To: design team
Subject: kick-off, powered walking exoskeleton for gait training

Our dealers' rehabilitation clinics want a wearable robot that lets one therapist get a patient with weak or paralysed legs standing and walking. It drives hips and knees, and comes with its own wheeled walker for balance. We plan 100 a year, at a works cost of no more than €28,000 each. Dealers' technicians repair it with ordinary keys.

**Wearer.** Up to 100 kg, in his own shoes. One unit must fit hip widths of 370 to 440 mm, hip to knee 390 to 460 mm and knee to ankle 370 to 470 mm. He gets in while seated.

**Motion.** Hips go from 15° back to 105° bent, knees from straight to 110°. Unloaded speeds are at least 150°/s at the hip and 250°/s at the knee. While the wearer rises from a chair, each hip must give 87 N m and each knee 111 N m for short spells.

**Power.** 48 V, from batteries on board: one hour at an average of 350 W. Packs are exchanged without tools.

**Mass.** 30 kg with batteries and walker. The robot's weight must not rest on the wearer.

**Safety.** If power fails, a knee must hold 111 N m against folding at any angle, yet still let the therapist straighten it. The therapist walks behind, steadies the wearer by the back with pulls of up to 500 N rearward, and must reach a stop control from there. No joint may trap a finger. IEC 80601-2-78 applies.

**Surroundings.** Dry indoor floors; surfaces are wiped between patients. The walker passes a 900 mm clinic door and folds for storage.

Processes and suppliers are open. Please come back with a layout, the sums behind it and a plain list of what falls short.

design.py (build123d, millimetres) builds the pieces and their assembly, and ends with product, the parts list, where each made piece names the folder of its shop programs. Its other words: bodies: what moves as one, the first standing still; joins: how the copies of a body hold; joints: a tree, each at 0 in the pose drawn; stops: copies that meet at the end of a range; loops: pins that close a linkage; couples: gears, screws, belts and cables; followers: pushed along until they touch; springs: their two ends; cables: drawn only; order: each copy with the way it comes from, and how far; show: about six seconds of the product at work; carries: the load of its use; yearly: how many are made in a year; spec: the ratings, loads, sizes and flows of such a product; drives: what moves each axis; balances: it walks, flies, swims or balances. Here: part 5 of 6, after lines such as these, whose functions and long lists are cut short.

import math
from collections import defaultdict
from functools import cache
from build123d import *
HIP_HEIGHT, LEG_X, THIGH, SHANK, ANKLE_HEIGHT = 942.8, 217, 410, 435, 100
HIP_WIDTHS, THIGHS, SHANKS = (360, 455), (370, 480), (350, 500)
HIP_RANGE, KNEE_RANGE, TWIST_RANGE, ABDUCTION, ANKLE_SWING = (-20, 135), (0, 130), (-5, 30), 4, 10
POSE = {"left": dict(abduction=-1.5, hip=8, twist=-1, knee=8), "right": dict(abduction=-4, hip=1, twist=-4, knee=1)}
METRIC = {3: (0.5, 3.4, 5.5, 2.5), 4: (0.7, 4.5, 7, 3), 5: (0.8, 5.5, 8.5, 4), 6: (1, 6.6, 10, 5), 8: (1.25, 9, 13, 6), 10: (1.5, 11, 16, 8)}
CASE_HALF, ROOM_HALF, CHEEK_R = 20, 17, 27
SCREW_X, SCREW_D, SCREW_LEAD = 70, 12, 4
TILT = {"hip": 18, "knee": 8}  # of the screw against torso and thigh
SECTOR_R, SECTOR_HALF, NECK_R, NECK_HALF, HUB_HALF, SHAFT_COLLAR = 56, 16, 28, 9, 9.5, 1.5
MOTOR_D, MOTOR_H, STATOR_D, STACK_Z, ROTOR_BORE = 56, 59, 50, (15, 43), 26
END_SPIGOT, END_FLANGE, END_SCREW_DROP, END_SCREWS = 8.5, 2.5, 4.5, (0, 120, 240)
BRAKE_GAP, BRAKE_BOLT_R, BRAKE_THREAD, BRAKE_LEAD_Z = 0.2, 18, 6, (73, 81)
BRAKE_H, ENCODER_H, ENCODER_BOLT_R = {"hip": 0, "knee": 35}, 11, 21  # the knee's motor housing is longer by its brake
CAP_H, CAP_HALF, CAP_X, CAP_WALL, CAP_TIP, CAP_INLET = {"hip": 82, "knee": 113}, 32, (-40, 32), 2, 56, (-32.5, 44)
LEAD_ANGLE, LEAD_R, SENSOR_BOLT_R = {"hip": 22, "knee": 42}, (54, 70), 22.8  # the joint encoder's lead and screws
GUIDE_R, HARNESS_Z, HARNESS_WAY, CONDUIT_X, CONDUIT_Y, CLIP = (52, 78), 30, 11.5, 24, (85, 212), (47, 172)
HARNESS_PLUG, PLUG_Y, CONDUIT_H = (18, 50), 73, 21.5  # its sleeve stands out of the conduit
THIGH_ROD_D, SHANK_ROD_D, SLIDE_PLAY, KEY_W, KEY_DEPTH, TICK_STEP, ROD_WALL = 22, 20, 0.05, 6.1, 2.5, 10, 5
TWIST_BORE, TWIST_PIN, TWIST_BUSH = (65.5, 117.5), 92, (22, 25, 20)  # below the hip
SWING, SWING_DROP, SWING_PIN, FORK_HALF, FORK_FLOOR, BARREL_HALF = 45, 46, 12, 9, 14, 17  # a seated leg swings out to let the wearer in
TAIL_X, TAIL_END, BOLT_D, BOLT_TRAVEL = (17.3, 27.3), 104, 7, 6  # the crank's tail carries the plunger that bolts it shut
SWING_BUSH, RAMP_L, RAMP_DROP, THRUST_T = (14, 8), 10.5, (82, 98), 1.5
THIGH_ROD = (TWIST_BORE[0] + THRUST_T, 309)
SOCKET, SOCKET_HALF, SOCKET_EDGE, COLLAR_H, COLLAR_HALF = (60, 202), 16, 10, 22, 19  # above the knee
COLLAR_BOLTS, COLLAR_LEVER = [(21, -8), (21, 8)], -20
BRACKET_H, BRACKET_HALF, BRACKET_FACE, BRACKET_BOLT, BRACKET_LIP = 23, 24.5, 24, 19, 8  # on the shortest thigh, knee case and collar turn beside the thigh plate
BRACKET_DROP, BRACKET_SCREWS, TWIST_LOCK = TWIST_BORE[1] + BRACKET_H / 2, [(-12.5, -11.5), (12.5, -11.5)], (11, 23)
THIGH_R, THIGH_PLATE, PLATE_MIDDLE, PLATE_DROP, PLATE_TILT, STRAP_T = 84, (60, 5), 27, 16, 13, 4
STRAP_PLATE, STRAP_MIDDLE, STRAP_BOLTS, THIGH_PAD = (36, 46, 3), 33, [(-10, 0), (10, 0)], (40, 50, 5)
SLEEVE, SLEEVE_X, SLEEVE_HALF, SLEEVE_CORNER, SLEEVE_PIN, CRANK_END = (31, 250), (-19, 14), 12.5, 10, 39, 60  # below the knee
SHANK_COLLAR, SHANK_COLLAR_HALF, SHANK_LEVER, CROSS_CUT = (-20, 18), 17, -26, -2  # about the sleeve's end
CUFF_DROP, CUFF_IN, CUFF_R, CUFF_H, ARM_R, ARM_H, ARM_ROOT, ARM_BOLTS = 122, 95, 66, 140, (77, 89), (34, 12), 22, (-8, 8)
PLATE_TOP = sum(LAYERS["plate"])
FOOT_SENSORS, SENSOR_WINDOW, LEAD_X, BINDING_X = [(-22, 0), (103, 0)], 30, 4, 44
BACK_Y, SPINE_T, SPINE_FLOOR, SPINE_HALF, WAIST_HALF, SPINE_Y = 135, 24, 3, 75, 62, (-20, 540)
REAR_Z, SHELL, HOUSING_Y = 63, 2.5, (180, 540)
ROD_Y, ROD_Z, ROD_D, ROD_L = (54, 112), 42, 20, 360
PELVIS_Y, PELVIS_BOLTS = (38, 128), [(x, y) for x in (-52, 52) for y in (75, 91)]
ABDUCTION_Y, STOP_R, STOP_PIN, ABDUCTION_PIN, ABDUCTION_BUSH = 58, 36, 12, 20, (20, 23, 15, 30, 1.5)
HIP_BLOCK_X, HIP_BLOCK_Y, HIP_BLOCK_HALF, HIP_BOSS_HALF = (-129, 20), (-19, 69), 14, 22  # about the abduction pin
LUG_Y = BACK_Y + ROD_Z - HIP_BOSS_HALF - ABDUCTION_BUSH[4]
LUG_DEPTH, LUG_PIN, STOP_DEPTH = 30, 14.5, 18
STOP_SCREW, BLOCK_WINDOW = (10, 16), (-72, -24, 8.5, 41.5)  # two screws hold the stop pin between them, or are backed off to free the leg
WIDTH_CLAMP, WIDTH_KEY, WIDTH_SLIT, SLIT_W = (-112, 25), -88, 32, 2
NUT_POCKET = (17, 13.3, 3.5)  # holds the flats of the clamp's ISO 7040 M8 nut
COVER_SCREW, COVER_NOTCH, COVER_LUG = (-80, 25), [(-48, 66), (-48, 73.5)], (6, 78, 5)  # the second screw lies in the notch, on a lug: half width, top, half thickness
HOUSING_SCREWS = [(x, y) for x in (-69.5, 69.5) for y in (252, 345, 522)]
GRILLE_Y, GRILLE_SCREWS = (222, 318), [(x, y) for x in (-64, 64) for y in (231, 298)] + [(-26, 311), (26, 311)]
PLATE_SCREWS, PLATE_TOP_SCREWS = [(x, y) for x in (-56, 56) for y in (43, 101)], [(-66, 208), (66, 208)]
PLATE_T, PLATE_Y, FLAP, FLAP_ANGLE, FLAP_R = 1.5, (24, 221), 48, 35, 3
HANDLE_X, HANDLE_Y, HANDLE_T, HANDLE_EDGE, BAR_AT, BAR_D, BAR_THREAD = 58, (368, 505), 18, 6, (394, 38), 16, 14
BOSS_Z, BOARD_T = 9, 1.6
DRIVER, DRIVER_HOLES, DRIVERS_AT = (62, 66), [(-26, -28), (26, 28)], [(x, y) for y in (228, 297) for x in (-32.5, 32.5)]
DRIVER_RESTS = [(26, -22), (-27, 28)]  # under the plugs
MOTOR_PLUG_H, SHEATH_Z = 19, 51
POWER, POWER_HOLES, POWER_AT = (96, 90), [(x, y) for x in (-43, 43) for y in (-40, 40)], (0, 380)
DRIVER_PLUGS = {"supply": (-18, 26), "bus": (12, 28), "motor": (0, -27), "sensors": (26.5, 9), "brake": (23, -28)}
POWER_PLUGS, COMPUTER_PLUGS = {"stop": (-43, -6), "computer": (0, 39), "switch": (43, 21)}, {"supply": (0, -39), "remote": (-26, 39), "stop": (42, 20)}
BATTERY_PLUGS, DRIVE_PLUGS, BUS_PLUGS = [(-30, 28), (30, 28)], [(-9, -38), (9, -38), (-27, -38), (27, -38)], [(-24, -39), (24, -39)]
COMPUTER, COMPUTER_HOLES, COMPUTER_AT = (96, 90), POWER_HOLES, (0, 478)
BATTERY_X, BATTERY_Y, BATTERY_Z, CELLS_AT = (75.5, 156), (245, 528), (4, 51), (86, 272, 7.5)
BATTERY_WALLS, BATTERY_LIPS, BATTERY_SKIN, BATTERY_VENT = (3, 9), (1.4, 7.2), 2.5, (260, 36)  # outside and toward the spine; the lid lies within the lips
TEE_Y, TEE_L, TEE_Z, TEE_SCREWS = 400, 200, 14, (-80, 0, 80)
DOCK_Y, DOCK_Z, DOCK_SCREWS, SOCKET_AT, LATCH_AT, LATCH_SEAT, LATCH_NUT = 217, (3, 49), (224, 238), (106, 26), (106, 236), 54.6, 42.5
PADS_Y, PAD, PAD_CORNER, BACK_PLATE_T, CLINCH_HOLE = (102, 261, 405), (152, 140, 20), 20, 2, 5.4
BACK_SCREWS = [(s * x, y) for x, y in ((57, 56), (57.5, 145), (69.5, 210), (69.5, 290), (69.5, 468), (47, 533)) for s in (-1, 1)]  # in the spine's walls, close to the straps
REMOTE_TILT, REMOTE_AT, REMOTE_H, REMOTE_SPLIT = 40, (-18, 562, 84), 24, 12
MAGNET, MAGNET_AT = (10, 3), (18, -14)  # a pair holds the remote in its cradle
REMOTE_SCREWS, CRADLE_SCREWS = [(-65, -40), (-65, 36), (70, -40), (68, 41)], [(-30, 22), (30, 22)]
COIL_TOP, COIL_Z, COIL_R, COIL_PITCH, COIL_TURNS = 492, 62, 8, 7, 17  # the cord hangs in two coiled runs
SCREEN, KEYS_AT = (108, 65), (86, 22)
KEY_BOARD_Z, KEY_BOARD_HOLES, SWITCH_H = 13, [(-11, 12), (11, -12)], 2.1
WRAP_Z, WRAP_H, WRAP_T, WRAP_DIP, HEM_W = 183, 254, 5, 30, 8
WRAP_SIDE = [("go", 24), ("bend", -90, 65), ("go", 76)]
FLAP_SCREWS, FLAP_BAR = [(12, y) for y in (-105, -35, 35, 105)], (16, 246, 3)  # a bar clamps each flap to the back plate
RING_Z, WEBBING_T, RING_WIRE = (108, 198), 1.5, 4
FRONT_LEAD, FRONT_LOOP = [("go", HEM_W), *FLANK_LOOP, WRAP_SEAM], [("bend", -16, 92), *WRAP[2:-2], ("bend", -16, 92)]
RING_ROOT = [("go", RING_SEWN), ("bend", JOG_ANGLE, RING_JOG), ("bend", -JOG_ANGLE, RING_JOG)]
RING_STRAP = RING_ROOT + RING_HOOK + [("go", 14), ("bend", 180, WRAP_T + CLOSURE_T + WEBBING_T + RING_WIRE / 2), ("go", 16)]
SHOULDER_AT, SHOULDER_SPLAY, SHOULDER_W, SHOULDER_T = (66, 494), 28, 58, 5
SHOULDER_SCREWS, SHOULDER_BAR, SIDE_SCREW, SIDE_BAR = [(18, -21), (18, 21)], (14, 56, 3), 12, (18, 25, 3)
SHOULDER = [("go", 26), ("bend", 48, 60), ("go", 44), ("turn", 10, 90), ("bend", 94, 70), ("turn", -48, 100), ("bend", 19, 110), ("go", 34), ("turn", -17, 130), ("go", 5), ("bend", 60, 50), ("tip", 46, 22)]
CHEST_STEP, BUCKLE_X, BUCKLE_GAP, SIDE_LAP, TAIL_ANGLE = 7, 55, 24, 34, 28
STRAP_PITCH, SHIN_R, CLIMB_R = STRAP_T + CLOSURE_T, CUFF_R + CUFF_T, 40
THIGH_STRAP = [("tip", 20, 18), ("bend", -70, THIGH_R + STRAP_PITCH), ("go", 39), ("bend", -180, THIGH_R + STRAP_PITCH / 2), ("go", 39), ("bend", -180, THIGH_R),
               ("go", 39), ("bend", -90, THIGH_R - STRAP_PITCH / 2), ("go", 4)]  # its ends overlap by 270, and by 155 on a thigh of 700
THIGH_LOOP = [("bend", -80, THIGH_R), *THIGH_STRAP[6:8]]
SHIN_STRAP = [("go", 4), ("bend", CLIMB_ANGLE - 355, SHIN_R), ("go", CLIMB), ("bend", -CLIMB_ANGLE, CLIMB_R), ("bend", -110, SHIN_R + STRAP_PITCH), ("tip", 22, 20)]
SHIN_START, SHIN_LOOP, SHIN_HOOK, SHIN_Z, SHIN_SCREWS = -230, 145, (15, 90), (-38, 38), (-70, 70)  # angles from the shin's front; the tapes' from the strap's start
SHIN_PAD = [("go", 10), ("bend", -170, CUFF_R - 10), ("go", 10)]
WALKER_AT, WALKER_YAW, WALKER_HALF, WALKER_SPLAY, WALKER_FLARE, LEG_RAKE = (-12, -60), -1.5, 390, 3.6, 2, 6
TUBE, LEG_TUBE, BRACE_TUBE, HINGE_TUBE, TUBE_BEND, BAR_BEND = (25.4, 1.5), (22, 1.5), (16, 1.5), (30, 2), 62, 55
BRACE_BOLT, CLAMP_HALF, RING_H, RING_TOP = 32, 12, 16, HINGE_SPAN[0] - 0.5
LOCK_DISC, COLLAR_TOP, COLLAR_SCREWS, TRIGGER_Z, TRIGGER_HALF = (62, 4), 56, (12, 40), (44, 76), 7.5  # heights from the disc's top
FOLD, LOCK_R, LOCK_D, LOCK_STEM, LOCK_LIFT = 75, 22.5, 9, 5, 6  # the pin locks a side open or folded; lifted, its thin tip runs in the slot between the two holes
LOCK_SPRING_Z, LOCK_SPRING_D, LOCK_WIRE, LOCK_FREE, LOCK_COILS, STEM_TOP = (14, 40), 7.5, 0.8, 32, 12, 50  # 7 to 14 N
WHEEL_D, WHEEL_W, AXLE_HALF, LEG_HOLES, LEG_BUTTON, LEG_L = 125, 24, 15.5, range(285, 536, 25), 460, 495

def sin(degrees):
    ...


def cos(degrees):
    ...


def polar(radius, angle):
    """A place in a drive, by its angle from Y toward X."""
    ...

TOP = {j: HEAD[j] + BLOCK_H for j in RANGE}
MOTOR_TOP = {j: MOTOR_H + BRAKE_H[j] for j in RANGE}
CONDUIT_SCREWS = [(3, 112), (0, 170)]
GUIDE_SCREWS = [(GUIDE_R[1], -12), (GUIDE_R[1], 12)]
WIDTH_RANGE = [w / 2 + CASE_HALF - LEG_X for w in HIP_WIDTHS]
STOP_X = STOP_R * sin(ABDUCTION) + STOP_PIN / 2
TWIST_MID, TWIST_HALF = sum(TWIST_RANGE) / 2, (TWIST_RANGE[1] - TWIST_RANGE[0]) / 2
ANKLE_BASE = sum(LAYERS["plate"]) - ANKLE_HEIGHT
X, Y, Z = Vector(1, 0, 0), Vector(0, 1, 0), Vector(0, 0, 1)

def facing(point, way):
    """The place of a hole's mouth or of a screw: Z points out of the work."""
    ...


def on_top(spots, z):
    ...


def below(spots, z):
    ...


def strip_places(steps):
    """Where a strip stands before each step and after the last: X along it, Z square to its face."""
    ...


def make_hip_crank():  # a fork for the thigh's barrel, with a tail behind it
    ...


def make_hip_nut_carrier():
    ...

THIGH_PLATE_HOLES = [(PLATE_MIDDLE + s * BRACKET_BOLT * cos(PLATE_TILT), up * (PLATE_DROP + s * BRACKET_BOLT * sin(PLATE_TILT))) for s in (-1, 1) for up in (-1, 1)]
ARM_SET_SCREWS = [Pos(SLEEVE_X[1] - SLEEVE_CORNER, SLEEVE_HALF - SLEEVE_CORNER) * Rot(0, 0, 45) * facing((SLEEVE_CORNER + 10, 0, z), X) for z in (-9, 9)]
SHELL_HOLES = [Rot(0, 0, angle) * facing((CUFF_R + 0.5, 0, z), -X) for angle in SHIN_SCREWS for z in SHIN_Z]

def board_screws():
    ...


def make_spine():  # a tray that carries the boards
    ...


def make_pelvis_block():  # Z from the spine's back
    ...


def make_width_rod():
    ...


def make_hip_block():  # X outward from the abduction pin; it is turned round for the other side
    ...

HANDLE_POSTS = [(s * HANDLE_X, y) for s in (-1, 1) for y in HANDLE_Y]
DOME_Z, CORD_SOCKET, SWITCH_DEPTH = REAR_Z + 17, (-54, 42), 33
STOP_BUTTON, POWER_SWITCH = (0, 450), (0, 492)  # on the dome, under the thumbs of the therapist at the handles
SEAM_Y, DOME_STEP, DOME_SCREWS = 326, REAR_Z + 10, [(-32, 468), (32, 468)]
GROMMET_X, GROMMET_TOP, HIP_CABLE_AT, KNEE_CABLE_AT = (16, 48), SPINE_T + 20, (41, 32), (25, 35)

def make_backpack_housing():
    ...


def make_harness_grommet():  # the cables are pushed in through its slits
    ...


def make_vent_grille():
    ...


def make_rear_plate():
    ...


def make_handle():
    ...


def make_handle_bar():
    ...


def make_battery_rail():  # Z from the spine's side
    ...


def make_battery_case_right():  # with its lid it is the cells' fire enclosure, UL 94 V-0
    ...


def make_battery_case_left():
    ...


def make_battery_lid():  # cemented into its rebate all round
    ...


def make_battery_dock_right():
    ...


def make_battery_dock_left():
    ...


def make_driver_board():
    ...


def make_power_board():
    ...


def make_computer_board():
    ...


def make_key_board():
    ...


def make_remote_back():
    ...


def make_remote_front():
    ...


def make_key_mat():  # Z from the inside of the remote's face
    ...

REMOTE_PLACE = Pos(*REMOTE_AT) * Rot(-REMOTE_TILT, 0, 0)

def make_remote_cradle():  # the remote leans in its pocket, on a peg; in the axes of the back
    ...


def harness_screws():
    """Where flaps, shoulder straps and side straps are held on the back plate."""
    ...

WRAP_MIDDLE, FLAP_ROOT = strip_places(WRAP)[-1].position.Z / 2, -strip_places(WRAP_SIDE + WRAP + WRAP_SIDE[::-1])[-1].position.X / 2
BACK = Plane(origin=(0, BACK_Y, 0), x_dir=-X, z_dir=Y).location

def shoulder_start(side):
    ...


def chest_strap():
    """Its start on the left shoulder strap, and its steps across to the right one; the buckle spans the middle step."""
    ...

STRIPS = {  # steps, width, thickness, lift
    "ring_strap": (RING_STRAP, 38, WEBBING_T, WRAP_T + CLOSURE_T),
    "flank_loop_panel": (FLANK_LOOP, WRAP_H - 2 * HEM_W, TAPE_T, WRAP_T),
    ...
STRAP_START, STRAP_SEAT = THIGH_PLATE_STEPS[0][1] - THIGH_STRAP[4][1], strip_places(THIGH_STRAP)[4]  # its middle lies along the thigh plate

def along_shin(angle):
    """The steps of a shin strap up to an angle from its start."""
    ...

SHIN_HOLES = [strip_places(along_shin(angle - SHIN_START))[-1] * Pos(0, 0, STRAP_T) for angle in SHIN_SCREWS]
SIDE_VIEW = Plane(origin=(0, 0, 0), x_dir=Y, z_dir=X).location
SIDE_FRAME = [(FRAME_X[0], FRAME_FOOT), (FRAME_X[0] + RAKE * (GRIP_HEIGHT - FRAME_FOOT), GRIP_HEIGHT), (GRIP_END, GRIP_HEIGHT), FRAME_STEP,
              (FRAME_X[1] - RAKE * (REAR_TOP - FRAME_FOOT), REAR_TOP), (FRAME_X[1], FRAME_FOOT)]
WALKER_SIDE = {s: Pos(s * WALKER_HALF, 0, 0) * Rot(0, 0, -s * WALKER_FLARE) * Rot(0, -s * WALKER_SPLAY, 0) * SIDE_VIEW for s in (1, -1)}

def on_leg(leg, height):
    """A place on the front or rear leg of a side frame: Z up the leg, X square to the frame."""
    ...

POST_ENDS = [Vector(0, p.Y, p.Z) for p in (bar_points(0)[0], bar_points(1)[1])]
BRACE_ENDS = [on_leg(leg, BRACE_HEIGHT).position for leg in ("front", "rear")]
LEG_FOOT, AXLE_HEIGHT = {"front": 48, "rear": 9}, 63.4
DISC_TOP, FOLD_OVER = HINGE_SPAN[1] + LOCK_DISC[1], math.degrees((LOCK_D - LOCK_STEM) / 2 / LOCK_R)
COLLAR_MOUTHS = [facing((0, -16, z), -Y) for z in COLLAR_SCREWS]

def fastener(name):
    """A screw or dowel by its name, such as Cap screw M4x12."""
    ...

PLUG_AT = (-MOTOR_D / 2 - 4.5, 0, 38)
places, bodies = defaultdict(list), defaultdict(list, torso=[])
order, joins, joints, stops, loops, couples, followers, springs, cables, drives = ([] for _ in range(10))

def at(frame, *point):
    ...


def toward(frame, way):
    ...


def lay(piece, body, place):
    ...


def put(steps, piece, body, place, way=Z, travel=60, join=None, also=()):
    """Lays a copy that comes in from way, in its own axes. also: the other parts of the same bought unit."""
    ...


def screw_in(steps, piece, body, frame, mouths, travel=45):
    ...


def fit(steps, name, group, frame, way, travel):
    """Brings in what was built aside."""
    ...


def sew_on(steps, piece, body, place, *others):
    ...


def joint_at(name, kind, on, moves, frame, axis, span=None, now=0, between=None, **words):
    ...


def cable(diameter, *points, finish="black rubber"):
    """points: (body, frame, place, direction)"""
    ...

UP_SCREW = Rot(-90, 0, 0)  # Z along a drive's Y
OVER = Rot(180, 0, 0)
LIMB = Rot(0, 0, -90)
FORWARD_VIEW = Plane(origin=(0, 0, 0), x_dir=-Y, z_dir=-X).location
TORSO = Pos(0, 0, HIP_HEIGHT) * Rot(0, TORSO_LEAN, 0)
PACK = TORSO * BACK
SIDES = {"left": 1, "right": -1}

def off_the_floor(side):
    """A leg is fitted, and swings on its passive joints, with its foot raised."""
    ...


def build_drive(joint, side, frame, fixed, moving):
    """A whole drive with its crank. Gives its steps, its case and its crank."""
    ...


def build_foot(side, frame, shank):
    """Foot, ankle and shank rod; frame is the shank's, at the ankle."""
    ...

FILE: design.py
def build_leg(side, width_rods):
    s, pose = SIDES[side], POSE[side]
    block, hip, stub, swing, upper, thigh, shank, lower = (f"{side} {n}" for n in ("hip block", "hip unit", "hip crank", "barrel", "thigh rod", "thigh", "shank", "shank rod"))
    pivot = TORSO * Pos(s * LEG_X, BACK_Y + ROD_Z, ABDUCTION_Y)
    hip_place = pivot * Rot(0, -s * pose["abduction"], 0) * Pos(0, -BACK_Y - ROD_Z, -ABDUCTION_Y)
    stub_place = hip_place * Rot(-pose["hip"], 0, 0)
    rod_place = stub_place * Rot(0, 0, s * pose["twist"])
    knee_place = rod_place * Pos(0, 0, -THIGH)
    shank_place = knee_place * Rot(pose["knee"], 0, 0)
    hip_drive, knee_drive = hip_place * SIDE_VIEW * Rot(0, 0, -TILT["hip"]), knee_place * FORWARD_VIEW * Rot(0, 0, -TILT["knee"])
    turned_over = LIMB * Rot(90 - 90 * s, 0, 0)

    # The hip block slides onto the width rods.
    frame, rear, aside = pivot * Plane(origin=(0, 0, 0), x_dir=X * s, z_dir=-Y * s).location, -s, []
    behind, before = (lambda spots, z, k=k: (on_top if k > 0 else below)(spots, k * z) for k in (rear, -rear))
    slider = put(aside, "Hip block", block, frame)
    for face in (behind, before):
        put(aside, "Flanged bush", block, frame * face([(0, 0)], HIP_BOSS_HALF)[0], join=(slider, "press"))
    stop_screws, freed, (size, length) = [], off_the_floor(side), STOP_SCREW
    for name, way in ((f"{side} outer stop", 1), (f"{side} inner stop", -1)):
        tip, pitch = STOP_PIN / 2 - way * STOP_R * sin(pose["abduction"]), METRIC[size][0]
        place = frame * facing((way * (tip + length), STOP_R, 0), X * way)
        stop_screws.append(lay(f"Set screw M{size}x{length}", name, place))
        aside.append({"put": stop_screws[-1:], "path": [toward(frame, X * 30 * way), toward(frame, Z * 30)]})
        span = [(end - tip) * 360 / pitch for end in (tip, STOP_X)]  # from the pin as it is set
        if span[1] > 1:
            joint_at(name, "screw", block, name, place, Z, span, pitch=pitch)
            freed[name] = span[1]
        else:
            bodies[block] += bodies.pop(name)
    fit(order, block, aside, frame, X, 130)
    key = screw_in(order, "Set screw M6x10", block, frame, behind([(WIDTH_KEY, ROD_Y[0] - ABDUCTION_Y)], ROD_D / 2 - KEY_DEPTH + 10.2))[0]
    screw_in(order, "Cap screw M8x35", block, frame, behind([WIDTH_CLAMP], HIP_BLOCK_HALF - NUT_POCKET[2]))
    screw_in(order, "Locking nut M8", block, frame, before([WIDTH_CLAMP], HIP_BLOCK_HALF - NUT_POCKET[2]), 17)
    joint_at(f"{side} width", "slide", "torso", block, frame, X, WIDTH_RANGE, 0, [[key, width_rods[0]]] * 2, holds_by=[slider, width_rods[0]])

    # The hip drive is pinned to it.
    aside, hip_case, hip_crank = build_drive("hip", side, hip_drive, hip, stub)
    lug = hip_place * Pos(0, LUG_Y, ABDUCTION_Y) * UP_SCREW
    stop_pin = put(aside, "Stop pin", hip, lug * Pos(0, -STOP_R, -STOP_DEPTH), join=(hip_case, "press"))
    on_hinge = lambda y: stub_place * facing((0, y, -SWING_DROP), -Y)
    put(aside, "Swing bush", stub, on_hinge(FORK_HALF + SWING_BUSH[1]), join=(hip_crank, "press"))
    barrel = put(aside, "Thigh barrel", swing, stub_place * SIDE_VIEW * Rot(0, 90 - 90 * s, 0), -Y, 80)
    put(aside, "Swing pin", swing, on_hinge(0), join=(barrel, "press"))
    put(aside, "Swing bush", stub, on_hinge(-FORK_HALF), join=(hip_crank, "press"))
    put(aside, "Thrust washer", swing, stub_place * Pos(0, 0, -THIGH_ROD[0]), -Z, 90, (barrel, "glue"))
    for drop in (TWIST_BORE[0] + 12, TWIST_BORE[1] - 10.5):
        put(aside, "Twist bush", swing, stub_place * Pos(0, 0, -drop), -Z, 90, (barrel, "press"))
    catch = stub_place * facing((0, TAIL_X[1], -TWIST_PIN), Y)
    plunger, bolt = put(aside, "Swing plunger", stub, catch, travel=25, also=[("Swing bolt", f"{side} bolt", catch)])
    guide = hip_place * SIDE_VIEW * Rot(90 - 90 * s, 0, 0) * Pos(0, 0, CASE_HALF)
    put(aside, "Hip cable guide", hip, guide)
    screw_in(aside, "Button screw M3x8", hip, guide, on_top(GUIDE_SCREWS, 5))
    fit(order, hip, aside, hip_place, -Y, 60)
    put(order, "Abduction pin", hip, lug, travel=100)
    screw_in(order, "Button screw M6x40", hip, lug, [facing((s * CASE_HALF, 0, -LUG_PIN), X * s)])  # a dealer takes the drive off by it
    put(order, f"Hip cover {side}", block, pivot * Location((0, 0, 0), BACK.orientation))
    screw_in(order, "Button screw M4x12", block, frame, behind([COVER_SCREW], HIP_BLOCK_HALF + 4))
    screw_in(order, "Cap screw M4x10", block, frame, behind(COVER_NOTCH[1:], COVER_LUG[2] + 3))
    joint_at(f"{side} abduction", "hinge", block, hip, pivot, -Y * s, (-ABDUCTION, ABDUCTION), pose["abduction"], [[stop_pin, screw] for screw in stop_screws], holds_by=[stop_screws[1], stop_pin], after=freed)

    # The thigh rod turns in the barrel, and the knee drive slides on it.
    aside, clamp, collar_place = [], stub_place * Pos(0, 0, -BRACKET_DROP) * Rot(0, 0, -90 * s), knee_place * Pos(0, 0, SOCKET[1] + COLLAR_H / 2)
    rod = put(order, f"Thigh rod {side}", upper, rod_place * LIMB, -Z, 90)
    twist_pin = put(order, "Twist pin", upper, rod_place * Rot(0, 0, -s * TWIST_MID) * facing((-s * 18, 0, -TWIST_PIN), X * s), join=(rod, "press"))
    bracket = put(aside, "Thigh bracket", swing, clamp)
    plate_place = stub_place * Plane(origin=(-s * (BRACKET_FACE + THIGH_PLATE[1]), 0, -BRACKET_DROP), x_dir=(0, -cos(PLATE_TILT), -sin(PLATE_TILT)), z_dir=X * s).location
    plate_place *= Pos(-PLATE_MIDDLE, s * PLATE_DROP, 0)
    put(aside, "Thigh plate", swing, plate_place, -Z)
    screw_in(aside, "Sunk screw M5x16", swing, plate_place, below([h for h in THIGH_PLATE_HOLES if h[1] * s < 0], 0))
    place = plate_place * Pos(STRAP_START, 0, 0) * STRAP_SEAT.inverse()
    strap, along = put(aside, "Thigh strap", swing, place, Y, 70), strip_places(THIGH_STRAP)
    sew_on(aside, "Thigh loop tape", swing, place * along[-2] * strip_places(THIGH_LOOP)[-1].inverse(), strap)
    sew_on(aside, "Thigh hook tape", swing, place * along[1], strap)
    on_strap = plate_place * Pos(STRAP_MIDDLE, 0, -STRAP_T) * OVER
    keeper = put(aside, "Strap plate", swing, on_strap, Y, 70)
    screw_in(aside, "Sunk screw M4x12", swing, on_strap, on_top(STRAP_BOLTS, STRAP_PLATE[2]))
    put(aside, "Thigh pad", swing, on_strap * Pos(0, 0, STRAP_PLATE[2]), Y, 70, (keeper, "glue"))
    fit(order, f"{side} thigh bracket", aside, rod_place, -Z, 220)
    screw_in(order, "Cap screw M4x25", swing, clamp, below(BRACKET_SCREWS, 4.5 - BRACKET_H / 2))
    screw_in(order, "Cap screw M6x25", swing, clamp, [facing((*TWIST_LOCK, 0), X)])  # it holds 60 N m; slackened, it leaves the leg free to turn
    aside, knee_case, knee_crank = build_drive("knee", side, knee_drive, thigh, shank)
    collar = put(aside, "Thigh collar", thigh, collar_place * turned_over, Z * s)
    screw_in(aside, "Cap screw M5x30", thigh, collar_place * LIMB, on_top(COLLAR_BOLTS, COLLAR_H / 2))
    lid = knee_drive * Pos(0, 0, -s * CASE_HALF)
    socket = []
    conduit = put(socket, f"Conduit {side}", thigh, lid)
    put(socket, "Harness plug", thigh, knee_drive * Pos(CONDUIT_X, PLUG_Y, -s * HARNESS_Z) * UP_SCREW, -Z, join=(conduit, "glue"))  # only its socket half is glued
    fit(aside, f"{side} conduit", socket, lid, -Z * s, 40)
    screw_in(aside, "Cap screw M4x16", thigh, lid, (below if s > 0 else on_top)(CONDUIT_SCREWS, -4 * s))
    sleeve = put(aside, "Shank sleeve", shank, shank_place * LIMB, -Z, join=(knee_crank, "glue"))
    put(aside, "Dowel 6x32", shank, shank_place * facing((-s * SECTOR_HALF, 0, -SLEEVE_PIN), X * s), join=(knee_crank, "press"))
    fit(order, thigh, aside, knee_place, -Z, 200)
    key = screw_in(order, "Set screw M6x10", thigh, collar_place * turned_over, [facing((0, THIGH_ROD_D / 2 - KEY_DEPTH + 10.2, 0), Y)])[0]
    put(order, "Thigh lever", thigh, collar_place * Plane(origin=(s * 12, -COLLAR_LEVER, 0), x_dir=-Z, z_dir=X * s).location)
    joint_at(f"{side} bolt", "slide", stub, f"{side} bolt", catch, Z, (0, BOLT_TRAVEL), holds_by=[bolt, plunger])
    seated = {"walker": 700, f"{side} hip": 90 - pose["hip"], f"{side} knee": 90 - pose["knee"], f"{side} bolt": BOLT_TRAVEL}
    joint_at(f"{side} swing", "hinge", stub, swing, stub_place * Pos(0, 0, -SWING_DROP), -Y * s, (0, SWING), 0, [[barrel, hip_crank]] * 2, holds_by=[bolt, barrel], after=seated)
    joint_at(f"{side} rotation", "hinge", swing, upper, stub_place * Pos(0, 0, -TWIST_PIN), Z * s, TWIST_RANGE, pose["twist"], [[twist_pin, barrel]] * 2, holds_by=[bracket, rod], after=off_the_floor(side))
    joint_at(f"{side} thigh length", "slide", upper, thigh, collar_place, -Z, THIGHS, THIGH, [[key, rod]] * 2, holds_by=[collar, rod], after=off_the_floor(side))

    # Cuff and collar go onto the shank's sleeve, then the foot's rod goes into it.
    aside, arm = [], shank_place * Pos(0, 0, -CUFF_DROP) * turned_over
    cuff = arm * Pos(0, -CUFF_IN, 0)
    put(aside, "Cuff arm", shank, arm)
    shell = put(aside, "Shin shell", shank, cuff, -X)
    screw_in(aside, "Sunk screw M5x20", shank, cuff, [facing((CUFF_R + 0.5, y, 0), -X) for y in ARM_BOLTS])
    round_cuff = lambda angle, radius, lead: cuff * Rot(0, 0, angle) * Plane(origin=(radius, -lead, 0), x_dir=Y, z_dir=X).location
    for z in SHIN_Z:
        place = round_cuff(SHIN_START, SHIN_R, SHIN_STRAP[0][1]) * Pos(0, z, 0)
        strap = sew_on(aside, "Shin strap", shank, place)
        for piece, angle in (("Shin loop tape", 0), ("Shin hook tape", SHIN_HOOK[0])):
            sew_on(aside, piece, shank, place * strip_places(along_shin(angle))[-1], strap)
        for hole in SHIN_HOLES:
            put(aside, "Sleeve nut", shank, place * hole, travel=30)
    for mouth in SHELL_HOLES:
        put(aside, "Sunk screw M4x8", shank, cuff * mouth, travel=30)
    pad_place = round_cuff(SHIN_PAD[1][1] / 2, SHIN_PAD[1][2], SHIN_PAD[0][1])
    put(aside, "Shin pad", shank, pad_place, Vector(toward(pad_place.inverse() * cuff, -X)), 90, (shell, "glue"))
    fit(order, f"{side} cuff", aside, shank_place, -Z, 220)
    screw_in(order, "Set screw M6x10", shank, arm, ARM_SET_SCREWS)
    collar_place, (low, high) = shank_place * Pos(0, 0, -SLEEVE[1]), SHANK_COLLAR
    collar = put(order, "Shank collar", shank, collar_place * LIMB, -Z, join=(sleeve, "clamp"))
    ankle_place = shank_place * Pos(0, 0, -SHANK)
    aside, rod, floor = build_foot(side, ankle_place, lower)
    fit(order, f"{side} foot", aside, shank_place, -Z, 170)
    key = screw_in(order, "Set screw M6x10", shank, collar_place, [facing((s * (SHANK_ROD_D / 2 - KEY_DEPTH + 10.2), 0, low / 2), X * s)])[0]
    for piece, its_nut, z in (("Button screw M6x40", "Nut M6", high / 2), ("Shank lever", "Locking nut M6", low / 2)):
        put(order, piece, shank, collar_place * Plane(origin=(-s * SHANK_COLLAR_HALF, -SHANK_LEVER, z), x_dir=-Y, z_dir=-X * s).location)
        screw_in(order, its_nut, shank, collar_place, [facing((s * SHANK_COLLAR_HALF, -SHANK_LEVER, z), X * s)])
    joint_at(f"{side} shank length", "slide", shank, lower, collar_place, -Z, SHANKS, SHANK, [[key, rod]] * 2, holds_by=[collar, rod], after=off_the_floor(side))

    # Cables: z is toward the lid in a drive's axes.
    h, k = (lambda x, y, z: (x, y, s * z)), (lambda x, y, z: (x, y, -s * z))
    t, b = (lambda x, y, z: (s * x, y, z)), (lambda x, y, z: (-s * x, y, z))
    plug_x, lead_z = SCREW_X + PLUG_AT[0], PLATE_TOP + 1.6
    cable(7, motor_lead(DRIVERS_AT[s < 0], -s * HIP_CABLE_AT[0], 22), ("torso", PACK, b(HIP_CABLE_AT[0], HOUSING_Y[0], HIP_CABLE_AT[1]), -Y), ("torso", PACK, b(72, 152, 32), b(1, 0, 0)),
          ("torso", TORSO, t(146, 178, 176), t(1, -0.4, 0.5)), (hip, hip_drive, h(plug_x, TOP["hip"] + CAP_INLET[1], -36), h(0, 0, 1)), (hip, hip_drive, h(plug_x, TOP["hip"] + CAP_INLET[1], -6), h(0, 0, 1)))
    cable(10, motor_lead(DRIVERS_AT[2 + (s < 0)], -s * KNEE_CABLE_AT[0], 32), ("torso", PACK, b(KNEE_CABLE_AT[0], HOUSING_Y[0] - 2, KNEE_CABLE_AT[1]), -Y), ("torso", PACK, b(62, 139, 35), b(1, 0, 0)),
          ("torso", TORSO, t(100, 146, 150), t(1, 0, 0)), (hip, hip_place, t(-45, 140, 60), t(0.3, 0, -1)), (hip, hip_place, t(-5, 150, 5), t(1, 0, -0.3)),
          (hip, hip_place, t(HARNESS_Z, GUIDE_R[1] + 22, 0), -Y), (hip, hip_place, t(HARNESS_Z, GUIDE_R[0] - 2, 0), -Y), (stub, stub_place, t(36, -8, -62), (0, -0.3, -1)),
          (thigh, knee_drive, k(CLIP[0] - 8, 250, 40), k(0.3, -1, 0)), (thigh, knee_drive, k(CLIP[0], CLIP[1] + 10, HARNESS_Z), -Y), (thigh, knee_drive, k(CLIP[0], CLIP[1] - 8, HARNESS_Z), -Y),
          (thigh, knee_drive, k(116, 68, 33), -Y), (thigh, knee_drive, k(70, 20, 35), -X), (thigh, knee_drive, k(CONDUIT_X + 4, 52, 34), k(-0.3, 1, -0.05)), (thigh, knee_drive, k(CONDUIT_X, PLUG_Y, HARNESS_Z), Y),
          finish="black fabric")
    cable(6, (thigh, knee_drive, k(CONDUIT_X, PLUG_Y + HARNESS_PLUG[1], HARNESS_Z), Y), (thigh, knee_drive, k(CONDUIT_X, 182, 18), k(0, 1, -0.5)),
          (thigh, knee_drive, k(37, TOP["knee"] - 10, 12), Y), (thigh, knee_drive, k(38, TOP["knee"] + 2, 10), k(0, 1, -0.3)), (thigh, knee_drive, k(plug_x, TOP["knee"] + PLUG_AT[2], 0), Y))
    for joint, body, frame, m in (("hip", hip, hip_drive, h), ("knee", thigh, knee_drive, k)):
        way, top = polar(1, LEAD_ANGLE[joint]), TOP[joint]
        cable(2.5, (body, frame, m(*polar(18, LEAD_ANGLE[joint]), 22.5), m(*way, 0)), (body, frame, m(*polar(sum(LEAD_R) / 2, LEAD_ANGLE[joint]), 18.5), m(*way, -0.35)), (body, frame, m(42, 105, 13), Y),
              (body, frame, m(43.5, top - 12, 14), Y), (body, frame, m(42, top + 2, 14.5), Y), (body, frame, m(plug_x + 1, top + PLUG_AT[2], 5), m(0, 1, -0.4)))
        cable(3, (body, frame, (plug_x + 1, top + STACK_Z[1] + 11, 0), Y), (body, frame, (plug_x + 1, top + (BRAKE_LEAD_Z[0] if BRAKE_H[joint] else MOTOR_H + END_FLANGE), 0), Y))
    cable(3, (thigh, knee_drive, (plug_x + 1, TOP["knee"] + BRAKE_LEAD_Z[1], 0), Y), (thigh, knee_drive, (plug_x + 1, TOP["knee"] + MOTOR_TOP["knee"] + END_FLANGE, 0), Y))
    cable(3, (thigh, knee_drive, k(CONDUIT_X - 7.3, CONDUIT_Y[0] + 4, 21.8), -Y), (thigh, knee_drive, k(2, 50, 30), k(-0.3, -1, 0.1)), (shank, shank_place, t(33, -14, -32), t(-0.1, 0.1, -1)),
          (shank, shank_place, t(20, 12, -CUFF_DROP), -Z), (shank, shank_place, t(21, 10, -SLEEVE[1]), -Z), (lower, ankle_place, t(0, 88, 125), t(-0.3, 0, -1)), (lower, ankle_place, t(-25, 16, 62), -Z))
    cable(3, (lower, ankle_place, t(-25, 16, 26), -Z),
          (f"{side} foot", ankle_place, t(-24, 20, -20), -Z), (f"{side} foot", ankle_place, t(-22, -LEAD_X, ANKLE_BASE + 16), -Z), (f"{side} foot", floor, (LEAD_X, s * 48, lead_z), -Y * s))
    lay("Foot plug", lower, ankle_place * Pos(*t(-25, 16, 44)))
    order.append({"put": [bodies[lower][-1]], "in_place": "threaded"})
    for (x, y), way in zip(FOOT_SENSORS, (-1, 1)):  # the toe's flat lead passes under the binding
        cable(0.3, (f"{side} foot", floor, (LEAD_X, s * 48, lead_z), -Y * s), (f"{side} foot", floor, (LEAD_X, s * 6, PLATE_TOP + 0.15), -Y * s),
              (f"{side} foot", floor, (LEAD_X + 4 * way, y, PLATE_TOP + 0.15), X * way), (f"{side} foot", floor, (x - 14 * way, y, PLATE_TOP + 0.15), X * way))


def on_board(board):
    """The hips' drivers are turned round, so that their motor cables have a straight run to the grommets."""
    return Pos(*board) * Rot(0, 0, 180 * (board in DRIVERS_AT[:2]))


def plug_point(board, spot, way, height=8):
    return "torso", PACK, at(on_board(board), *spot, BOSS_Z + BOARD_T + height), way


def motor_lead(board, x, reach):
    """The three loose cores from the top of a motor's plug. Gives the place where the cable's sheath begins."""
    sheath = ("torso", PACK, (x, at(on_board(board), *DRIVER_PLUGS["motor"], 0)[1] - reach, SHEATH_Z), -Y)
    for pin in (-7.5, 0, 7.5):
        cable(2.5, plug_point(board, (pin, DRIVER_PLUGS["motor"][1]), Z, MOTOR_PLUG_H), sheath)
    return sheath


def jumper(diameter, start, end, height, finish):
    """A lead from a plug of one board, in an arch, to a plug of the same board or another."""
    first, last = plug_point(*start, Z), plug_point(*end, -Z)
    middle = (Vector(first[2]) + Vector(last[2])) / 2
    cable(diameter, first, ("torso", PACK, (middle.X, middle.Y, height), Vector(last[2]) - Vector(first[2])), last, finish=finish)


def wire_boards():
    for k, board in enumerate(DRIVERS_AT):
        jumper(4.5, (POWER_AT, DRIVE_PLUGS[k]), (board, DRIVER_PLUGS["supply"]), 52 if k < 2 else 34, "red rubber")
        source = (DRIVERS_AT[k + 2], DRIVER_PLUGS["bus"]) if k < 2 else (COMPUTER_AT, BUS_PLUGS[k - 2])
        jumper(2.5, source, (board, DRIVER_PLUGS["bus"]), 44, "blue rubber")
        for plug, diameter in (("sensors", 4), ("brake", 2))[:1 + (k > 1)]:  # branches of the leg's cable
            jumper(diameter, (board, DRIVER_PLUGS[plug]), (board, DRIVER_PLUGS["motor"]), 28, "black rubber")
    jumper(4, (POWER_AT, POWER_PLUGS["computer"]), (COMPUTER_AT, COMPUTER_PLUGS["supply"]), 30, "black rubber")
    cable(3, ("torso", PACK, (*STOP_BUTTON, DOME_Z - 16), -Z), ("torso", PACK, (-14, 436, 44), (-1, -1, -0.5)), plug_point(POWER_AT, POWER_PLUGS["stop"], -Z))
    cable(3, ("torso", PACK, (*STOP_BUTTON, DOME_Z - 16), -Z), ("torso", PACK, (22, 468, 44), (1, 1, -0.3)), plug_point(COMPUTER_AT, COMPUTER_PLUGS["stop"], -Z))
    cable(3, ("torso", PACK, (*POWER_SWITCH, DOME_Z - SWITCH_DEPTH), -Z), ("torso", PACK, (12, 458, 34), (0.3, -1, 0)), plug_point(POWER_AT, POWER_PLUGS["switch"], -Z))
    cable(3, ("torso", PACK, (CORD_SOCKET[0], HOUSING_Y[1] - 10, CORD_SOCKET[1]), (0.3, -1, 0)), plug_point(COMPUTER_AT, COMPUTER_PLUGS["remote"], -Z))

def build_torso():
    spine = put(order, "Spine", "torso", PACK)
    put(order, "Pelvis block", "torso", PACK * Pos(0, 0, SPINE_T))
    screw_in(order, "Cap screw M6x25", "torso", PACK, on_top(PELVIS_BOLTS, SPINE_T + 12))
    rods = [put(order, "Width rod", "torso", PACK * Plane(origin=(0, y, ROD_Z), x_dir=Y, z_dir=X).location, travel=260) for y in ROD_Y]
    screw_in(order, "Set screw M8x10", "torso", PACK, on_top([(s * 45, y) for s in (-1, 1) for y in ROD_Y], ROD_Z + (ROD_D - SLIDE_PLAY) / 2 + 10))
    for spot in DRIVERS_AT:
        for x, y in DRIVER_RESTS:
            put(order, "Board rest", "torso", PACK * on_board(spot) * Pos(x, y, SPINE_FLOOR), join=(spine, "glue"))
    for piece, spot in [("Driver board", spot) for spot in DRIVERS_AT] + [("Power board", POWER_AT), ("Computer board", COMPUTER_AT)]:
        put(order, piece, "torso", PACK * on_board(spot) * Pos(0, 0, BOSS_Z))
    screw_in(order, "Cap screw M3x8", "torso", PACK, on_top(board_screws(), BOSS_Z + BOARD_T))
    aside = []
    housing = put(aside, "Backpack housing", "torso", PACK)
    for piece, size, mouth in (("Stop button", 16, Pos(*STOP_BUTTON, DOME_Z)), ("Power switch", 16, Pos(*POWER_SWITCH, DOME_Z)),
                               ("Cord socket", 12, facing((CORD_SOCKET[0], HOUSING_Y[1], CORD_SOCKET[1]), Y))):
        put(aside, piece, "torso", PACK * mouth)
        put(aside, f"Panel nut M{size}", "torso", PACK * mouth * Pos(0, 0, -SHELL) * OVER, travel=36)
    for s in (-1, 1):
        put(aside, "Harness grommet", "torso", PACK * Plane(origin=(0, HOUSING_Y[0] + SHELL / 2, 0), x_dir=X * s, z_dir=-Y * s).location, -Y, 25, (housing, "glue"))
    for spot in HANDLE_POSTS:
        put(aside, "Handle spacer", "torso", PACK * Pos(*spot, SPINE_FLOOR))
    fit(order, "housing", aside, PACK, Z, 60)
    screw_in(order, "Cap screw M4x12", "torso", PACK, on_top(HOUSING_SCREWS, SPINE_T + 4), 60)
    for piece in ("Vent grille", "Rear plate"):
        put(order, piece, "torso", PACK * Pos(0, 0, REAR_Z))
    screw_in(order, "Tapping screw 2.9x9.5", "torso", PACK, on_top(GRILLE_SCREWS + PLATE_TOP_SCREWS, REAR_Z + PLATE_T) + on_top(DOME_SCREWS, DOME_STEP))
    screw_in(order, "Button screw M4x10", "torso", PACK, on_top(PLATE_SCREWS, REAR_Z + PLATE_T))
    aside, grip = [], PACK * Plane(origin=(0, 0, REAR_Z), x_dir=Y, z_dir=X).location
    put(aside, "Handle bar", "torso", grip * Pos(*BAR_AT))
    for s, face in ((1, on_top), (-1, below)):
        put(aside, "Handle", "torso", grip * Pos(0, 0, s * HANDLE_X), Z * s)
        screw_in(aside, "Button screw M5x30", "torso", grip, face([BAR_AT], s * (HANDLE_X + HANDLE_T / 2)))
    fit(order, "handles", aside, PACK, Z, 40)
    screw_in(order, "Cap screw M6x75", "torso", PACK, below(HANDLE_POSTS, 0), 90)
    for side, s in (("left", -1), ("right", 1)):
        rail = PACK * Plane(origin=(s * SPINE_HALF, TEE_Y, TEE_Z), x_dir=Y, z_dir=X * s).location
        put(order, "Battery rail", "torso", rail)
        screw_in(order, "Sunk screw M4x12", "torso", rail, on_top([(x, 0) for x in TEE_SCREWS], 6))
        dock = put(order, f"Battery dock {side}", "torso", PACK, X * s)
        screw_in(order, "Cap screw M4x12", "torso", PACK, [facing((s * (SPINE_HALF + 4), y, TEE_Z), X * s) for y in DOCK_SCREWS], 70)
        contact, aside = PACK * Pos(s * SOCKET_AT[0], BATTERY_Y[0], SOCKET_AT[1]) * UP_SCREW, []
        put(order, "Battery socket", "torso", contact, join=(dock, "glue"))
        case = put(aside, f"Battery case {side}", "torso", PACK)
        put(aside, "Battery plug", "torso", contact, -Z, join=(case, "glue"))
        vent = lay("Battery vent", "torso", PACK * facing((s * (BATTERY_X[0] + BATTERY_WALLS[1]), *BATTERY_VENT), X * s))
        aside.append({"put": [vent], "path": [toward(PACK, X * s * 3), toward(PACK, -Z * 60)]})
        joins.append([vent, case, "glue"])
        put(aside, "Cell block", "torso", PACK * Pos(s * CELLS_AT[0], CELLS_AT[1], CELLS_AT[2] + 41 * (s < 0)) * Rot(0, 90 - 90 * s, 0), -Z * s, join=(case, "glue"))
        put(aside, "Battery lid", "torso", PACK * Pos(0, 0, BATTERY_Z[0] + BATTERY_SKIN / 2) * Rot(0, 90 - 90 * s, 0), -Z * s, join=(case, "glue"))
        fit(order, f"{side} battery", aside, PACK, Y, 320)
        latch = PACK * Pos(s * LATCH_AT[0], LATCH_AT[1])
        put(order, "Latch nut", "torso", latch * Pos(0, 0, LATCH_NUT), X * s, 30)
        put(order, "Latch pin", "torso", latch * Pos(0, 0, LATCH_SEAT))
        cable(3, ("torso", contact, (0, 0, 12), Z), ("torso", contact, (0, 0, CELLS_AT[1] - 8 - BATTERY_Y[0]), Z))
        cable(5, ("torso", PACK, (s * (SOCKET_AT[0] - 10), 235, 27), -X * s), ("torso", PACK, (s * 68, 235, 30), -X * s), ("torso", PACK, (s * 54, 262, 44), Y),
              ("torso", PACK, (s * 48, 370, 50), Y), plug_point(POWER_AT, BATTERY_PLUGS[s > 0], -Z))

    cradle = put(order, "Remote cradle", "torso", PACK, Y)
    put(order, "Magnet", "torso", PACK * REMOTE_PLACE * Pos(*MAGNET_AT, -MAGNET[1] - 0.2), travel=20, join=(cradle, "glue"))
    screw_in(order, "Tapping screw 2.9x9.5", "torso", PACK, [facing((x, HOUSING_Y[1] + 3, z + 12), Y) for x, z in CRADLE_SCREWS])
    aside, remote = [], PACK * REMOTE_PLACE
    keys = remote * Pos(*KEYS_AT)
    front = put(aside, "Remote front", "remote", remote)
    put(aside, "Display", "remote", remote * Pos(0, 0, REMOTE_H - SHELL), -Z, join=(front, "glue"))
    put(aside, "Key mat", "remote", keys * Pos(0, 0, REMOTE_H - SHELL), -Z)
    put(aside, "Key board", "remote", keys * Pos(0, 0, KEY_BOARD_Z), -Z)
    screw_in(aside, "Tapping screw 2.9x9.5", "remote", keys, below(KEY_BOARD_HOLES, KEY_BOARD_Z))
    back = put(aside, "Remote back", "remote", remote, -Z)
    put(aside, "Magnet", "remote", remote * Pos(*MAGNET_AT), -Z, join=(back, "glue"))
    put(aside, "Cord sleeve", "remote", remote * facing((-73, 0, 7), -X), join=(back, "glue"))
    screw_in(aside, "Tapping screw 2.9x9.5", "remote", remote, below(REMOTE_SCREWS, REMOTE_SPLIT - 2.5))
    fit(order, "remote", aside, remote, Y, 80)
    joint_at("remote", "slide", "torso", "remote", remote, Y, (0, 40), loose=True)
    coil = [("torso", PACK * Pos(x, y - way * COIL_PITCH * k / 3, COIL_Z) * Rot(0, 120 * k, 0), (COIL_R, 0, 0), (0, -way * COIL_PITCH, -2 * math.pi * COIL_R))
            for x, y, way in ((-104, COIL_TOP, 1), (-134, COIL_TOP - COIL_TURNS * COIL_PITCH, -1)) for k in range(3 * COIL_TURNS + 1)]
    cable(3.5, ("torso", PACK, (CORD_SOCKET[0] - 7, HOUSING_Y[1] + 12, CORD_SOCKET[1]), -X), ("torso", PACK, (-92, 528, 70), -Y), *coil, ("torso", PACK, (-132, 535, 78), Y),
          *[("remote", remote, (x, 0, 7), X) for x in (-104, -74, -62, 0)], ("remote", keys, (-14, -34, KEY_BOARD_Z - 5), X))
    cable(1, ("remote", keys, (-16, 4, KEY_BOARD_Z - 2), -X), ("remote", remote, (50, 26, REMOTE_H - SHELL - 5), (-1, 0, 1)))
    wire_boards()
    return rods


def clamp_down(name, place, size, screws, screw):
    """A bar on a strap, and the pad that peels off over its screws."""
    bar = put(order, f"{name} bar", "torso", place, travel=20)
    screw_in(order, screw, "torso", place, on_top([(0, y) for _, y in screws], size[2]), 20)
    put(order, f"{name} pad", "torso", place * Pos(0, 0, size[2]), travel=15, join=(bar, "glue"))


def build_harness():
    """The soft goods of the torso."""
    face = PACK * Rot(0, 180, 0)
    aside = []
    plate = put(aside, "Back plate", "torso", face)
    for spot in sum(harness_screws().values(), []):
        put(aside, "Clinch nut", "torso", PACK * Pos(*spot), Z, 25, (plate, "press"))
    fit(order, "back plate", aside, face, Z, 60)
    screw_in(order, "Button screw M4x10", "torso", face, on_top(BACK_SCREWS, BACK_PLATE_T))
    for y in PADS_Y:  # the cover is laminated to the pad; the pad holds to the plate by hook-and-loop, and peels off over its screws
        pad = put(order, "Back pad", "torso", face * Pos(0, y, BACK_PLATE_T), join=(plate, "glue"))
        put(order, "Pad cover", "torso", face * Pos(0, y, BACK_PLATE_T), join=(pad, "glue"))
    start = lambda height, turn=0: PACK * Pos(0, height, -BACK_PLATE_T - WRAP_T) * Rot(0, 0, turn) * Pos(FLAP_ROOT, 0, 0)
    flaps = {turn: sew_on(order, "Wrap flap", "torso", start(WRAP_Z, turn)) for turn in (0, 180)}
    for turn in flaps:
        clamp_down("Flap", start(WRAP_Z, turn) * Pos(FLAP_SCREWS[0][0], 0) * OVER, FLAP_BAR, FLAP_SCREWS, "Sunk screw M4x12")
    flank = strip_places(WRAP_SIDE)[-1]
    wrap = sew_on(order, "Torso wrap", "torso", start(WRAP_Z) * flank)
    sew_on(order, "Wrap binding", "torso", start(WRAP_Z + WRAP_H / 2 - 4) * flank, wrap)
    sew_on(order, "Hem binding", "torso", start(WRAP_Z) * flank, wrap)
    sew_on(order, "Front loop panel", "torso", start(WRAP_Z) * flank * strip_places(FRONT_LEAD)[-1], wrap)
    for turn, flap in flaps.items():  # the front panel hangs on the ring straps' hook tape alone: it comes right off, and takes any girth
        sew_on(order, "Edge binding", "torso", start(WRAP_Z, turn) * flank, wrap)
        sew_on(order, "Flank loop panel", "torso", start(WRAP_Z, turn) * flank * Pos(HEM_W, 0), wrap)
        for height in RING_Z:
            place = start(height, turn) * flank * strip_places(RING_ROOT)[-1].inverse()
            d_ring = put(order, "D ring", "torso", place * strip_places(RING_STRAP)[-3] * Pos(0, 0, RING_STRAP[-2][2]))
            strap = sew_on(order, "Ring strap", "torso", place, flap, d_ring)
            sew_on(order, "Ring hook tape", "torso", start(height, turn) * flank, strap)  # its hooks lie in the flank panel's loops
    sliders = []
    for side, s in SIDES.items():
        place, steps = TORSO * shoulder_start(s), strip_places(STRIPS[f"shoulder_strap_{side}"][0])
        pad = sew_on(order, f"Shoulder strap {side}", "torso", place)
        clamp_down("Shoulder", place * Pos(SHOULDER_SCREWS[0][0], 0, SHOULDER_T), SHOULDER_BAR, SHOULDER_SCREWS, "Sunk screw M4x12")
        rail = sew_on(order, f"Strap rail {side}", "torso", place * steps[3], pad)
        sliders.append(lay("Rail slider", "torso", place * steps[CHEST_STEP] * Pos(SHOULDER[CHEST_STEP][1] / 2 + 4, 0, 0) * OVER * Rot(0, 0, 90 + 90 * s)))
        order.append({"put": sliders[-1:], "along": rail})
        joins.append([sliders[-1], rail, "clamp"])
        put(order, "Ladder lock", "torso", place * steps[2] * Pos(SHOULDER[2][1] / 2, 0, 0) * OVER, travel=20, join=(pad, "sew"))
        strap = sew_on(order, f"Side strap {side}", "torso", place * steps[-1] * Pos(-SIDE_LAP, 0, 0), pad)
        put(order, "Ladder lock", "torso", place * steps[-1] * Pos(18 - SIDE_LAP, 0, -WEBBING_T) * OVER, travel=20, join=(strap, "sew"))
        anchor = place * steps[-1] * Pos(-SIDE_LAP, 0, 0) * strip_places(STRIPS[f"side_strap_{side}"][0])[-2] * Pos(SIDE_SCREW, 0)
        clamp_down("Side", anchor, SIDE_BAR, [(SIDE_SCREW, 0)], "Sunk screw M4x8")
    place, steps = chest_strap()
    beyond = TORSO * place * strip_places(steps)[4]
    ends = [sew_on(order, "Chest tab", "torso", TORSO * place, sliders[0]), sew_on(order, "Chest strap", "torso", beyond, sliders[1])]
    sew_on(order, "Strap tail", "torso", beyond * Pos(24, 0, -WEBBING_T) * OVER * Rot(0, 0, TAIL_ANGLE), ends[1])  # the chest strap's free end, as a piece of its own
    clasp = put(order, "Chest buckle", "torso", beyond * Pos(-BUCKLE_GAP / 2, 0, -WEBBING_T) * OVER)
    joins.extend([clasp, end, "sew"] for end in ends)


def build_walker():
    steps, stand = [], Pos(*WALKER_AT, 0) * Rot(0, 0, WALKER_YAW)
    bars = [put(steps, "Walker top bar", "walker", stand)]
    post = put(steps, "Walker post", "walker", stand * Plane(origin=POST_ENDS[1], x_dir=X, z_dir=POST_ENDS[0] - POST_ENDS[1]).location, -Z, join=(bars[0], "weld"))
    bars.append(put(steps, "Walker lower bar", "walker", stand, (POST_ENDS[1] - POST_ENDS[0]).normalized(), join=(post, "weld")))
    for side, s in SIDES.items():
        frame = stand * WALKER_SIDE[s]
        front, aside, release, wing, catch = frame * on_leg("front", 0), [], [], f"{side} walker side", f"{side} trigger"
        sleeve = put(steps, "Walker sleeve", "walker", front, Vector(s, 0, 0))
        joins.extend([bar, sleeve, "weld"] for bar in bars)
        on_disc = front * Pos(0, 0, DISC_TOP)
        plate = put(steps, "Walker lock disc", "walker", on_disc * Pos(0, 0, -LOCK_DISC[1] / 2) * Rot(0, 90 - 90 * s, 0), Z * s, join=(sleeve, "weld"))
        tube = put(aside, "Walker side", wing, frame)
        for piece, place in (("Walker lower grip", frame), ("Walker grip", frame * facing((Vector(SIDE_FRAME[1]) + Vector(SIDE_FRAME[2])) / 2, X))):
            aside.append({"put": [grip := lay(piece, wing, place)], "along": tube})
            joins.append([grip, tube, "press"])
        collar, lock = put(release, "Walker collar", wing, on_disc, join=(tube, "glue")), on_disc * Pos(0, LOCK_R)
        coil = put(release, "Trigger spring", wing, lock * Pos(0, 0, LOCK_SPRING_Z[0]), -Z)
        springs.append({"copy": coil, "from": [wing, at(lock, 0, 0, LOCK_SPRING_Z[1])], "to": [catch, at(lock, 0, 0, LOCK_SPRING_Z[0])]})
        pin = put(release, "Walker lock pin", catch, lock, -Z)
        trigger = put(release, "Walker trigger", catch, on_disc)
        screw_in(release, "Button screw M3x8", catch, lock, [Pos(0, 0, STEM_TOP + 3)])
        fit(aside, f"{side} release", release, front, -Z, 680)
        screw_in(aside, "Tapping screw 2.9x9.5", wing, on_disc, COLLAR_MOUTHS)
        fit(steps, f"walker {side}", aside, front, Z, 580)
        joint_at(catch, "slide", wing, catch, lock, Z, (0, LOCK_LIFT), 0, [[trigger, collar], [pin, collar]])
        joint_at(f"{side} fold", "hinge", "walker", wing, on_disc, Z * s, (-FOLD_OVER, FOLD + FOLD_OVER), 0, [[pin, plate]] * 2, holds_by=[pin, plate], after={"walker": 700, catch: LOCK_LIFT})
        keeper = front * Pos(0, 0, RING_TOP) * Rot(0, 0, -90)
        put(steps, "Walker ring", wing, keeper, -Z, 420)
        screw_in(steps, "Tapping screw 2.9x9.5", wing, keeper, [facing((16, 0, -RING_H / 2), X)])
        put(steps, "Walker brace", wing, frame * Plane(origin=sum(BRACE_ENDS, Vector()) / 2, x_dir=Z, z_dir=X).location, X)
        for end, turn in zip(BRACE_ENDS, (0, 180)):
            tee = frame * Pos(end) * Rot(0, turn, 0)
            for half, way in (("A", Z), ("B", -Z)):
                put(steps, f"Brace clamp {half}", wing, tee, way)
            screw_in(steps, "Button screw M4x30", wing, tee, on_top([(BRACE_BOLT, 0)], CLAMP_HALF))
            screw_in(steps, "Locking nut M4", wing, tee, below([(BRACE_BOLT, 0)], -CLAMP_HALF))
        for leg in LEG_FOOT:
            place, aside = frame * on_leg(leg, 0), []
            lower = put(aside, f"Walker {leg} leg", wing, place)
            put(aside, "Leg snap clip", wing, place * Plane(origin=(0, 0, LEG_BUTTON), x_dir=Z, z_dir=Y).location, X, 90, (lower, "snap"))
            fit(steps, f"walker {side} {leg} leg", aside, place, -Z, 230)
        put(steps, "Walker tip", wing, place * Pos(0, 0, LEG_FOOT["rear"]), -Z, join=(lower, "press"))
        axle = front * facing((-s * (LEG_TUBE[0] / 2 + AXLE_HALF), 0, AXLE_HEIGHT), -X * s)
        put(steps, "Axle sleeve", wing, axle)
        put(steps, "Wheel", f"{side} wheel", axle)
        put(steps, "Washer M8", wing, axle * Pos(0, 0, AXLE_HALF))
        screw_in(steps, "Button screw M8x65", wing, axle, [Pos(0, 0, AXLE_HALF + 1.6)], 80)
        screw_in(steps, "Locking nut M8", wing, front, [facing((s * LEG_TUBE[0] / 2, 0, AXLE_HEIGHT), X * s)])
        joint_at(f"{side} wheel", "hinge", wing, f"{side} wheel", axle, Z)
    fit(order, "walker", steps, stand, -Y, 600)
    joint_at("walker", "slide", "torso", "walker", stand, -Y, (0, 700), loose=True)


WIDTH_RODS = build_torso()
for leg_side in SIDES:
    build_leg(leg_side, WIDTH_RODS)
build_harness()
build_walker()


def copies(piece, shape=None):
    shape = fastener(piece) if shape is None else shape
    return [place * shape for place in places[piece]]


if __name__ == "__main__":
    assembly = Compound(children=[
        *copies("Spine", make_spine()),  # Spine
        *copies("Pelvis block", make_pelvis_block()),  # Pelvis block
        *copies("Width rod", make_width_rod()),  # Width rod
        *copies("Driver board", make_driver_board()),  # Driver board
        *copies("Power board", make_power_board()),  # Power board
        *copies("Computer board", make_computer_board()),  # Computer board
        *copies("Backpack housing", make_backpack_housing()),  # Backpack housing
        *copies("Harness grommet", make_harness_grommet()),  # Harness grommet
        *copies("Vent grille", make_vent_grille()),  # Vent grille
        *copies("Rear plate", make_rear_plate()),  # Rear plate
        *copies("Handle bar", make_handle_bar()),  # Handle bar
        *copies("Handle", make_handle()),  # Handle
        *copies("Battery rail", make_battery_rail()),  # Battery rail
        *copies("Battery dock left", make_battery_dock_left()),  # Battery dock left
        *copies("Battery case left", make_battery_case_left()),  # Battery case left
        *copies("Battery lid", make_battery_lid()),  # Battery lid
        *copies("Battery dock right", make_battery_dock_right()),  # Battery dock right
        *copies("Battery case right", make_battery_case_right()),  # Battery case right
        *copies("Remote cradle", make_remote_cradle()),  # Remote cradle
        *copies("Remote front", make_remote_front()),  # Remote front
        *copies("Key mat", make_key_mat()),  # Key mat
        *copies("Key board", make_key_board()),  # Key board
        *copies("Remote back", make_remote_back()),  # Remote back
        *copies("Hip block", make_hip_block()),  # Hip block
        *copies("Hip nut carrier", make_hip_nut_carrier()),  # Hip nut carrier
        *copies("Hip crank", make_hip_crank()),  # Hip crank
